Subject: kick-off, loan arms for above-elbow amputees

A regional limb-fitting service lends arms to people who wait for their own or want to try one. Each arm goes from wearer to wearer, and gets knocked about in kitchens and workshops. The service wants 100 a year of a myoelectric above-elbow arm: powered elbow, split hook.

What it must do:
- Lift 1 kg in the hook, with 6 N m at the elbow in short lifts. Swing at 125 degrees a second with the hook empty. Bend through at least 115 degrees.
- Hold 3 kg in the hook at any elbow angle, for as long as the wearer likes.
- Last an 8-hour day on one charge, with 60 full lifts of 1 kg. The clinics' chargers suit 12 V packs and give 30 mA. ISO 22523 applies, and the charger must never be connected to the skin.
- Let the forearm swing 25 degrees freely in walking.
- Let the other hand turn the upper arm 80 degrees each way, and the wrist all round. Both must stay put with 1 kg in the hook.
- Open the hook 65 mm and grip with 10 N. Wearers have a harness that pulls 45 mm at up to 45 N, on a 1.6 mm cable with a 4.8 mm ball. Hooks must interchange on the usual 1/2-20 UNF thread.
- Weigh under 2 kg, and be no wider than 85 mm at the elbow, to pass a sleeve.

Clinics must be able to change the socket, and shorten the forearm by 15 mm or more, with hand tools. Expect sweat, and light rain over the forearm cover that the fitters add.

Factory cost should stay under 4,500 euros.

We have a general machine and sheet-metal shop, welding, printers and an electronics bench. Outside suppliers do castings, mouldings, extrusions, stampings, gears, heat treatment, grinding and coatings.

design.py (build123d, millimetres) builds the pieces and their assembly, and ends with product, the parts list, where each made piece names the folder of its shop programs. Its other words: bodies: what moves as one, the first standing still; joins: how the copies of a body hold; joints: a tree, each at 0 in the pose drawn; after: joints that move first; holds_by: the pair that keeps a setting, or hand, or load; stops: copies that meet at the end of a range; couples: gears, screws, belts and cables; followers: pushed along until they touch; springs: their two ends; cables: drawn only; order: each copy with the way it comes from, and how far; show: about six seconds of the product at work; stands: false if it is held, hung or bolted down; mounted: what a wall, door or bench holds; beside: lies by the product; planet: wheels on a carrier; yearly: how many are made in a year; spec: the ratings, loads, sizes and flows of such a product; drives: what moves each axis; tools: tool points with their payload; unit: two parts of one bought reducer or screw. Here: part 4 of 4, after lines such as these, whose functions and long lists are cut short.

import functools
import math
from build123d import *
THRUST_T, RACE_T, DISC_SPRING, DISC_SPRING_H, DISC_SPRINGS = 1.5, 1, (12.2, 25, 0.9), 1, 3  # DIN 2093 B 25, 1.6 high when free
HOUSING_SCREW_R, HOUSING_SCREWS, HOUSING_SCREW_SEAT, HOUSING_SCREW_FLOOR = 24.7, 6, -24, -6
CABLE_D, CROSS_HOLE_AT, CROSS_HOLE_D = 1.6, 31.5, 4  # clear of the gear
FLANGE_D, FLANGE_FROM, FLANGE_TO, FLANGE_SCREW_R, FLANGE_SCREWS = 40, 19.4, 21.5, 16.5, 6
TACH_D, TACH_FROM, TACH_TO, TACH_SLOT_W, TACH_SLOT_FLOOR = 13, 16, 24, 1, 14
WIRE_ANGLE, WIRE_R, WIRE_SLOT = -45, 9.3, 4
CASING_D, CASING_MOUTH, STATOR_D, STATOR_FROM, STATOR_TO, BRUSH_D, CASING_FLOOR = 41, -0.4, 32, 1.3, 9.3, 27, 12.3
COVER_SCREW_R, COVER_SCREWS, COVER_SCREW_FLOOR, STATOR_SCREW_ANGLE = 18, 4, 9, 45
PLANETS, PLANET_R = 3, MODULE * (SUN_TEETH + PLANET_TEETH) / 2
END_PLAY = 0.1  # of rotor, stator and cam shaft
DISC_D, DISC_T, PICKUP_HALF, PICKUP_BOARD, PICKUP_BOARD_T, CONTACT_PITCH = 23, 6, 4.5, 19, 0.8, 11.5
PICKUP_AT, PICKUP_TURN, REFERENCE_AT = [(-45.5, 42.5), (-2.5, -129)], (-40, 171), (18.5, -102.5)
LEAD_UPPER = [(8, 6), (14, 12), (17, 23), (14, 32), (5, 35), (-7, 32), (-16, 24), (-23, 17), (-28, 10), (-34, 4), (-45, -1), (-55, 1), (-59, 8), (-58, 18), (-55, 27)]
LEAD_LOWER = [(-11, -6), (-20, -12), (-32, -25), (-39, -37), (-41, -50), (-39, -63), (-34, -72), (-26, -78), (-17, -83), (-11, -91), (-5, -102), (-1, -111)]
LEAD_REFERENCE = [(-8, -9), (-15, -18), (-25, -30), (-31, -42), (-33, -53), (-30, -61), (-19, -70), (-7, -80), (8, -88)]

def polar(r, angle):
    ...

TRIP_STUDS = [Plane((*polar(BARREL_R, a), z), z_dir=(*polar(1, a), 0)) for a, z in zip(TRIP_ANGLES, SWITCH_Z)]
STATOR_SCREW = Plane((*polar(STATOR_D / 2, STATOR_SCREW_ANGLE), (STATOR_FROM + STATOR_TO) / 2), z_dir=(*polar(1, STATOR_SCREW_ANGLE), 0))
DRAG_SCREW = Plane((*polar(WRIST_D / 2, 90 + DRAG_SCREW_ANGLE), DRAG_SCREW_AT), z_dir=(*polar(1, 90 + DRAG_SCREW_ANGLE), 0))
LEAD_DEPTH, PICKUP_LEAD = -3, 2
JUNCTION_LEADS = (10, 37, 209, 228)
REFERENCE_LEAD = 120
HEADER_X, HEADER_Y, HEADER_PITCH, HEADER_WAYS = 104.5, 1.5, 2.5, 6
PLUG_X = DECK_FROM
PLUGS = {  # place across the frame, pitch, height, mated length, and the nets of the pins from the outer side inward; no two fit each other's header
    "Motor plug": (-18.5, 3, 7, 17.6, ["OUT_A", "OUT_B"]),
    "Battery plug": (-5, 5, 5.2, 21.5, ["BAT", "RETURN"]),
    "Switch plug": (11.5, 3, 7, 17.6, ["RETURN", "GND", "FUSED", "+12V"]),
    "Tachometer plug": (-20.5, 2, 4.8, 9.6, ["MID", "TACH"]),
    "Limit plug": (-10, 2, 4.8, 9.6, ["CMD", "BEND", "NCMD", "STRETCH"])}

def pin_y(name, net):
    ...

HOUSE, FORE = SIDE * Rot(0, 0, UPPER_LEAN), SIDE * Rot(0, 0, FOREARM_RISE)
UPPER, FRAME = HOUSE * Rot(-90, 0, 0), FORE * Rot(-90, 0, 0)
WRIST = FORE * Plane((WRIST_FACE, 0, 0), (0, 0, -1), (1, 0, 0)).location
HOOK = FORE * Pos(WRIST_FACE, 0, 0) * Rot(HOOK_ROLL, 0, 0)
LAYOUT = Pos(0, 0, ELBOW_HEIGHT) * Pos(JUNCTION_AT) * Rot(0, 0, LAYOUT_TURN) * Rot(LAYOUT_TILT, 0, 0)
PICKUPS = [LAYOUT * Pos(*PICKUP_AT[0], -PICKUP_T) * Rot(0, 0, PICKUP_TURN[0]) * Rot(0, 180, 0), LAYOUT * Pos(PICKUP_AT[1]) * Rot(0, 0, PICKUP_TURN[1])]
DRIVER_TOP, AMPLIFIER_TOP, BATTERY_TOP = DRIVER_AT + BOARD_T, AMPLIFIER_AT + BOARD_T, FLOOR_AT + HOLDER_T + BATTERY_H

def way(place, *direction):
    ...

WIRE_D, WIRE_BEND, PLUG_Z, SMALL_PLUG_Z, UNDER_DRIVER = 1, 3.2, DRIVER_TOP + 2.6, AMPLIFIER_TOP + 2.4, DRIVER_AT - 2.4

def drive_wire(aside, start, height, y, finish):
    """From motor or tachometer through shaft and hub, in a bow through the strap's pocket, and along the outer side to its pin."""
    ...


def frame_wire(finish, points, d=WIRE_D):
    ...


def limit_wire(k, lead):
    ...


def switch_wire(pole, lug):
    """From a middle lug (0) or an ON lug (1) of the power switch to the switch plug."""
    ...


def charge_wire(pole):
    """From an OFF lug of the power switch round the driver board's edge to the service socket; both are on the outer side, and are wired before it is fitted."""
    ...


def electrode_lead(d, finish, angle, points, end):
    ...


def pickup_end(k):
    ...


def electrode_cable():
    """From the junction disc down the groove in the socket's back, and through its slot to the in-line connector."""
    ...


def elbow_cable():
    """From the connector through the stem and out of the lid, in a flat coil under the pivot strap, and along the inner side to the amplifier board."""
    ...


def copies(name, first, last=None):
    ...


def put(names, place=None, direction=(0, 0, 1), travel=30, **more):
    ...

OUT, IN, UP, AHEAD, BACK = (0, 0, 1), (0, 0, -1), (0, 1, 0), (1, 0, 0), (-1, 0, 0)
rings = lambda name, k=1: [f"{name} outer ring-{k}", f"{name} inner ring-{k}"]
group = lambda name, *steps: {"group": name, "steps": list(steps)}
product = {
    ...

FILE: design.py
    # 12 V rail: battery with its PTC strap; 4.2 A peak through a 5 A fuse on the driver board and both poles of the power switch (the stop: it cuts the drive).
    # Filtered 12 V rail and its 6 V midpoint: two resistors and two capacitors on the amplifier board, 15 mA, for the amplifiers and both pickups.
    # Motor: four-transistor bridge on the driver board, red and blue wires. Its shunt limits the current, and cuts a stall off within 10 seconds.
    # Limit switches: orange wires to the amplifier board; each opens the command toward its own end 4 degrees before the hard stop, and the bridge brakes the motor within 3.5.
    # Tachometer: yellow twin lead to the summing amplifier, plus while the arm bends. The clutch needs no current.
    # Pickups and reference electrode: grey six-core cable, bedded in silicone in the grooves of socket and lid, to the amplifier board.
    # Service socket: a 30 mA charger, behind a diode, to the OFF lugs of the power switch. Its pins are dead while the arm is on, and the electrodes are cut off from the battery while it charges.
    "cables": [
        *[drive_wire(aside, [(WIRE_R, CASING_FLOOR - END_PLAY)], PLUG_Z, pin_y("Motor plug", net), finish) for aside, net, finish in ((-1.1, "OUT_B", "red plastic"), (0, "OUT_A", "blue plastic"))],
        drive_wire(1.1, [(TACH_D / 2 - 0.1, TACH_FROM + 2), (WIRE_R, TACH_TO - 1)], SMALL_PLUG_Z, PLUGS["Tachometer plug"][0], "yellow plastic"),
        *[wire(k, lead) for wire in (limit_wire, switch_wire) for k in (0, 1) for lead in (0, 1)],
        charge_wire(0), charge_wire(1),
        *[frame_wire(finish, [(88, y, BATTERY_TOP), (93, y, PLUG_Z), (PLUG_X, y, PLUG_Z)], 1.2) for finish, net in (("red plastic", "BAT"), ("black plastic", "RETURN")) for y in [pin_y("Battery plug", net)]],
        electrode_cable(), elbow_cable(),
        electrode_lead(CABLE_D, "#9a9c9e plastic", JUNCTION_LEADS[1], LEAD_UPPER, pickup_end(0)),
        electrode_lead(CABLE_D, "#9a9c9e plastic", JUNCTION_LEADS[2], LEAD_LOWER, pickup_end(1)),
        electrode_lead(0.8, "#3a2a26 plastic", JUNCTION_LEADS[3], LEAD_REFERENCE, [Vector(*REFERENCE_AT, LEAD_DEPTH) + Vector(polar(r, REFERENCE_LEAD)) for r in (DISC_D / 2, 2)])],
    "order": [
        group("rotor", put("Rotor shaft"), put("Motor rotor", FORE, OUT, 20)),
        group("motor cap", put("Motor cap"), put(rings("Rotor bearing", 2), FORE, OUT, 8)),
        group("carrier", put("Carrier"), put([*copies("Planet pin", PLANETS), "Carrier stub"], FORE, OUT, 10)),
        group("clutch housing", put("Clutch housing"), put(rings("Cam bearing", 1), FORE, OUT, 12), put(rings("Cam bearing", 2), FORE, IN, 8)),
        # The casing stands mouth up, so that planets, rollers and springs lie where they are put.
        group("drive", put("Motor casing"), put("Wire grommet", FORE, OUT, 8), put(rings("Rotor bearing", 1), FORE, IN, 20), put(["Motor stator", "Brush ring"], FORE, IN, 16),
              put("Stator screw", FORE * STATOR_SCREW.location, OUT, 8), put("@rotor", FORE, IN, 22), put("@motor cap", FORE, IN, 14), put("Sun gear", FORE, IN, 8), put("Ring gear", FORE, IN, 12),
              put(copies("Planet gear", PLANETS), FORE, IN, 12), put("@carrier", FORE, IN, 12), put("Cam shaft", FORE, IN, 10), put(copies("Clutch roller", 4), FORE, IN, 16), put(copies("Roller spring", 4), FORE, IN, 16),
              put("@clutch housing", FORE, IN, 18), put("Slip spring", FORE, IN, 16),
              put("Clutch cover", FORE, IN, 16), put(copies("Cover screw", COVER_SCREWS), FORE, IN, 34), put(["Tachometer", "Tachometer coupler"], FORE, OUT, 10), put("Flexspline", FORE, OUT, 50),
              put("Output shaft", FORE, OUT, 14), put(copies("Flange screw", FLANGE_SCREWS), FORE, OUT, 24), put("Wave generator", FORE, IN, 14), put("Cam clip", FORE, BACK, 30)),
        group("lid", put("Housing lid"), put("Pivot insert", FORE, OUT, 24), put("Lid grommet", FORE, OUT, 14), put("Stop pin-2", FORE, IN, 16)),
        group("pivot strap", put("Pivot strap"), put("Pivot bush", FORE, OUT, 10)),

        group("boards", put("Board plate"), put(copies("Clinch nut", 5, 10), FRAME, OUT, 8), put(copies("Clinch nut", 11, 12), FRAME, OUT, 6), put(copies("Low post", 4), FRAME, OUT, 8),
              put(copies("Short post screw", 2), FRAME, IN, 24),
              group("driver", put("Driver board"), put(["Motor plug", "Switch plug", "Battery plug", "Board link"], FRAME, OUT, 10)), put("@driver", FRAME, OUT, 12),
              put(copies("Middle post", 4), FRAME, OUT, 16),
              group("amplifier", put("Amplifier board"), put(["Tachometer plug", "Limit plug"], FRAME, OUT, 10), put(["Electrode plug", *copies("Electrode plug pin", HEADER_WAYS)], FRAME, OUT, 10)), put("@amplifier", FRAME, OUT, 12),
              put([*copies("Top post", 3), "Post screw-6"], FRAME, OUT, 16)),
        group("outer side", put("Outer side"), put(["Clinch nut-1", "Clinch nut-3"], FRAME, IN, 6),
              group("switch", put(["Power switch", "Power switch lever"]), put("Switch nut", FORE, OUT, 16)), put("@switch", FORE, IN, 34),
              put(["Service socket", *copies("Service socket pin", 9)], FORE, OUT, 12), put(copies("Socket screw", 2), FORE, OUT, 12), put(copies("Small nut", 3, 4), FORE, IN, 24),
              put("Charge diode", FORE, IN, 16)),
        group("inner side", put("Inner side"), put(["Clinch nut-2", "Clinch nut-4"], FRAME, IN, 6)),
        group("frame", put("@boards"), put("@outer side", FORE, OUT, 30), put("@inner side", FORE, IN, 30), put(copies("Post screw", 2) + copies("Foot screw", 2), FRAME, IN, 12),
              put(copies("Post screw", 3, 5), FRAME, OUT, 12)),
        group("battery holder", put("Battery holder"), put(copies("Holder stud", 6), FRAME, OUT, 30), put("Battery", FRAME, BACK, 60)),
        group("latch", put("Latch bolt"), put("Latch knob", FORE, OUT, 6), put(["Detent", "Detent ball"], FORE, IN, 8)),
        group("end wall", put("End wall"), put(["Limit switch-1", "Limit plunger-1"], FORE, OUT, 10), put(["Limit switch-2", "Limit plunger-2"], FRAME, BACK, 20), put(copies("Switch screw", 2), FORE, OUT, 20),
              put(copies("Small nut", 2), FORE, IN, 20)),
        group("wrist", put("Wrist disc"), put("Wrist swivel", WRIST, IN, 16), put("Wrist washer", WRIST, IN, 12), put("Drag screw", WRIST * DRAG_SCREW.location, OUT, 18)),
        group("hook holder", put("@wrist"), put(["Upper rail", "Lower rail"], WRIST, IN, 12), put(copies("Wrist screw", 4), WRIST, IN, 140)),
        group("moving finger", put("Moving finger"), put("Hook bush", HOOK, OUT, 14)),
        # The sleeve is pressed and cured on the finger, and the bands are stretched over the tips
        group("hook", put("Fixed finger"), put("Finger sleeve", in_place="poured"), put("@moving finger", HOOK, UP, 50), put("Hook pin", HOOK, OUT, 20), put("Inner band", in_place="opened"),
              put("Outer band", in_place="opened")),
        group("elbow", put("Housing"), put(rings("Output bearing"), FORE, IN, 46), put("Stop pin-1", FORE, OUT, 16), put("Lid dowel", FORE, IN, 8),
              *[put(f"Trip stud-{k}", HOUSE * p.location, OUT, 10) for k, p in enumerate(TRIP_STUDS, 1)], put("@drive", FORE, IN, 54), put("Circular spline", FORE, IN, 16), put("@lid", FORE, IN, 16),
              put(copies("Housing screw", HOUSING_SCREWS), FORE, IN, 30), put("Wear disc", UPPER, OUT, 32), put("Turn pin", UPPER, OUT, 40), put("Stem grommet", UPPER, OUT, 10),
              put("Drive hub", FORE, OUT, 14), put("Drive strap", FORE, OUT, 14), put("@latch", FORE, OUT, 8), put("Side cap", FORE, OUT, 8),
              put(copies("Side cap screw", 3), FORE, OUT, 10), put("@pivot strap", FORE, IN, 14), put("Pivot washer", FORE, IN, 6), put("Pivot screw", FORE, IN, 12)),
        put("@elbow"), put("@frame", FORE, AHEAD, 60), put(copies("Strap screw", 4), FORE, OUT, 14), put(copies("Strap screw", 5, 8), FORE, IN, 14),
        put(copies("Strap nut", 4), FORE, IN, 10), put(copies("Strap nut", 5, 8), FORE, OUT, 10), put("@battery holder", path=[[round(v * d, 3) for v in way(FRAME, to)] for to, d in ((OUT, 26), (AHEAD, 3.7), (OUT, 30))]),
        put(copies("Holder nut", 4), FRAME, IN, 8), put("@end wall", FRAME, IN, 26), put(copies("Holder nut", 5, 6), FRAME, IN, 8), put("@hook holder", FORE, AHEAD, 46),
        put(copies("Rail screw", 4), FRAME, OUT, 10), put(copies("Long rail screw", 4), FRAME, IN, 12), put("@hook", WRIST, OUT, 20),
        group("end plate", put("End plate"), put("Turntable lining", UPPER, IN, 6)), put("@end plate", UPPER, OUT, 34),
        *[put(name, UPPER, OUT, 26) for name in ("Thrust washer", "Thrust race", *copies("Disc spring", DISC_SPRINGS), "Stem nut")],
        put(["Lead plug", "Lead socket"], in_place="threaded"), group("socket", put("Socket"), put("Cup bung", path=[[round(v * d, 3) for v in way(UPPER, to)] for to, d in ((OUT, 150), (UP, 90))])), put("@socket", UPPER, OUT, 60),
        *[step for k, p in enumerate(PICKUPS, 1) for step in (
            group(f"pickup {k}", put(f"Pickup face-{k}"), put(copies("Contact", 2 * k - 1, 2 * k), p, OUT, 10), put(f"Pickup board-{k}", p, IN, 6), put(copies("Small nut", 2 * k + 3, 2 * k + 4), p, IN, 6),
                  put(f"Pickup back-{k}", p, IN, 8), put(f"Pickup potting-{k}", in_place="poured")), put(f"@pickup {k}", LAYOUT, OUT, 20))],
        group("junction", put("Junction disc"), put("Junction terminal", LAYOUT, IN, 8), put("Junction potting", in_place="poured")), put("@junction", LAYOUT, OUT, 20),
        group("reference", put("Reference disc"), put("Reference contact", LAYOUT, OUT, 10)), put("@reference", LAYOUT, OUT, 20), put(copies("Lead sleeve", 2), in_place="threaded")],
    "show": [
        {"move": {"elbow": -85, "hook finger": 40}, "seconds": 1.3}, {"move": {"wrist turn": 70}, "seconds": 0.6}, {"move": {"hook finger": 0}, "seconds": 0.5},
        {"move": {"elbow": 22}, "seconds": 1.4}, {"move": {"upper-arm turn": 50, "wrist turn": -40}, "seconds": 0.9},
        {"move": {"upper-arm turn": -25, "elbow": -20, "hook finger": 30}, "seconds": 1}, {"move": {"upper-arm turn": 0, "elbow": 0, "wrist turn": 0, "hook finger": 0}, "seconds": 0.8}],
    "stands": False,
    "mounted": ["Socket-1"],  # the wearer's stump and harness hold it
    # The electrodes hang on their leads until they are taped to the skin
    "beside": [*copies("Pickup face", 2), *copies("Pickup back", 2), *copies("Pickup potting", 2), *copies("Pickup board", 2), *copies("Contact", 4), *copies("Small nut", 5, 8),
               "Junction disc-1", "Junction terminal-1", "Junction potting-1", "Reference disc-1", "Reference contact-1", *copies("Lead sleeve", 2)],
    "spec": {"grams": 1700, "volts": 12, "loads": [{"joint": "elbow", "newton_metres": 6}]},
}
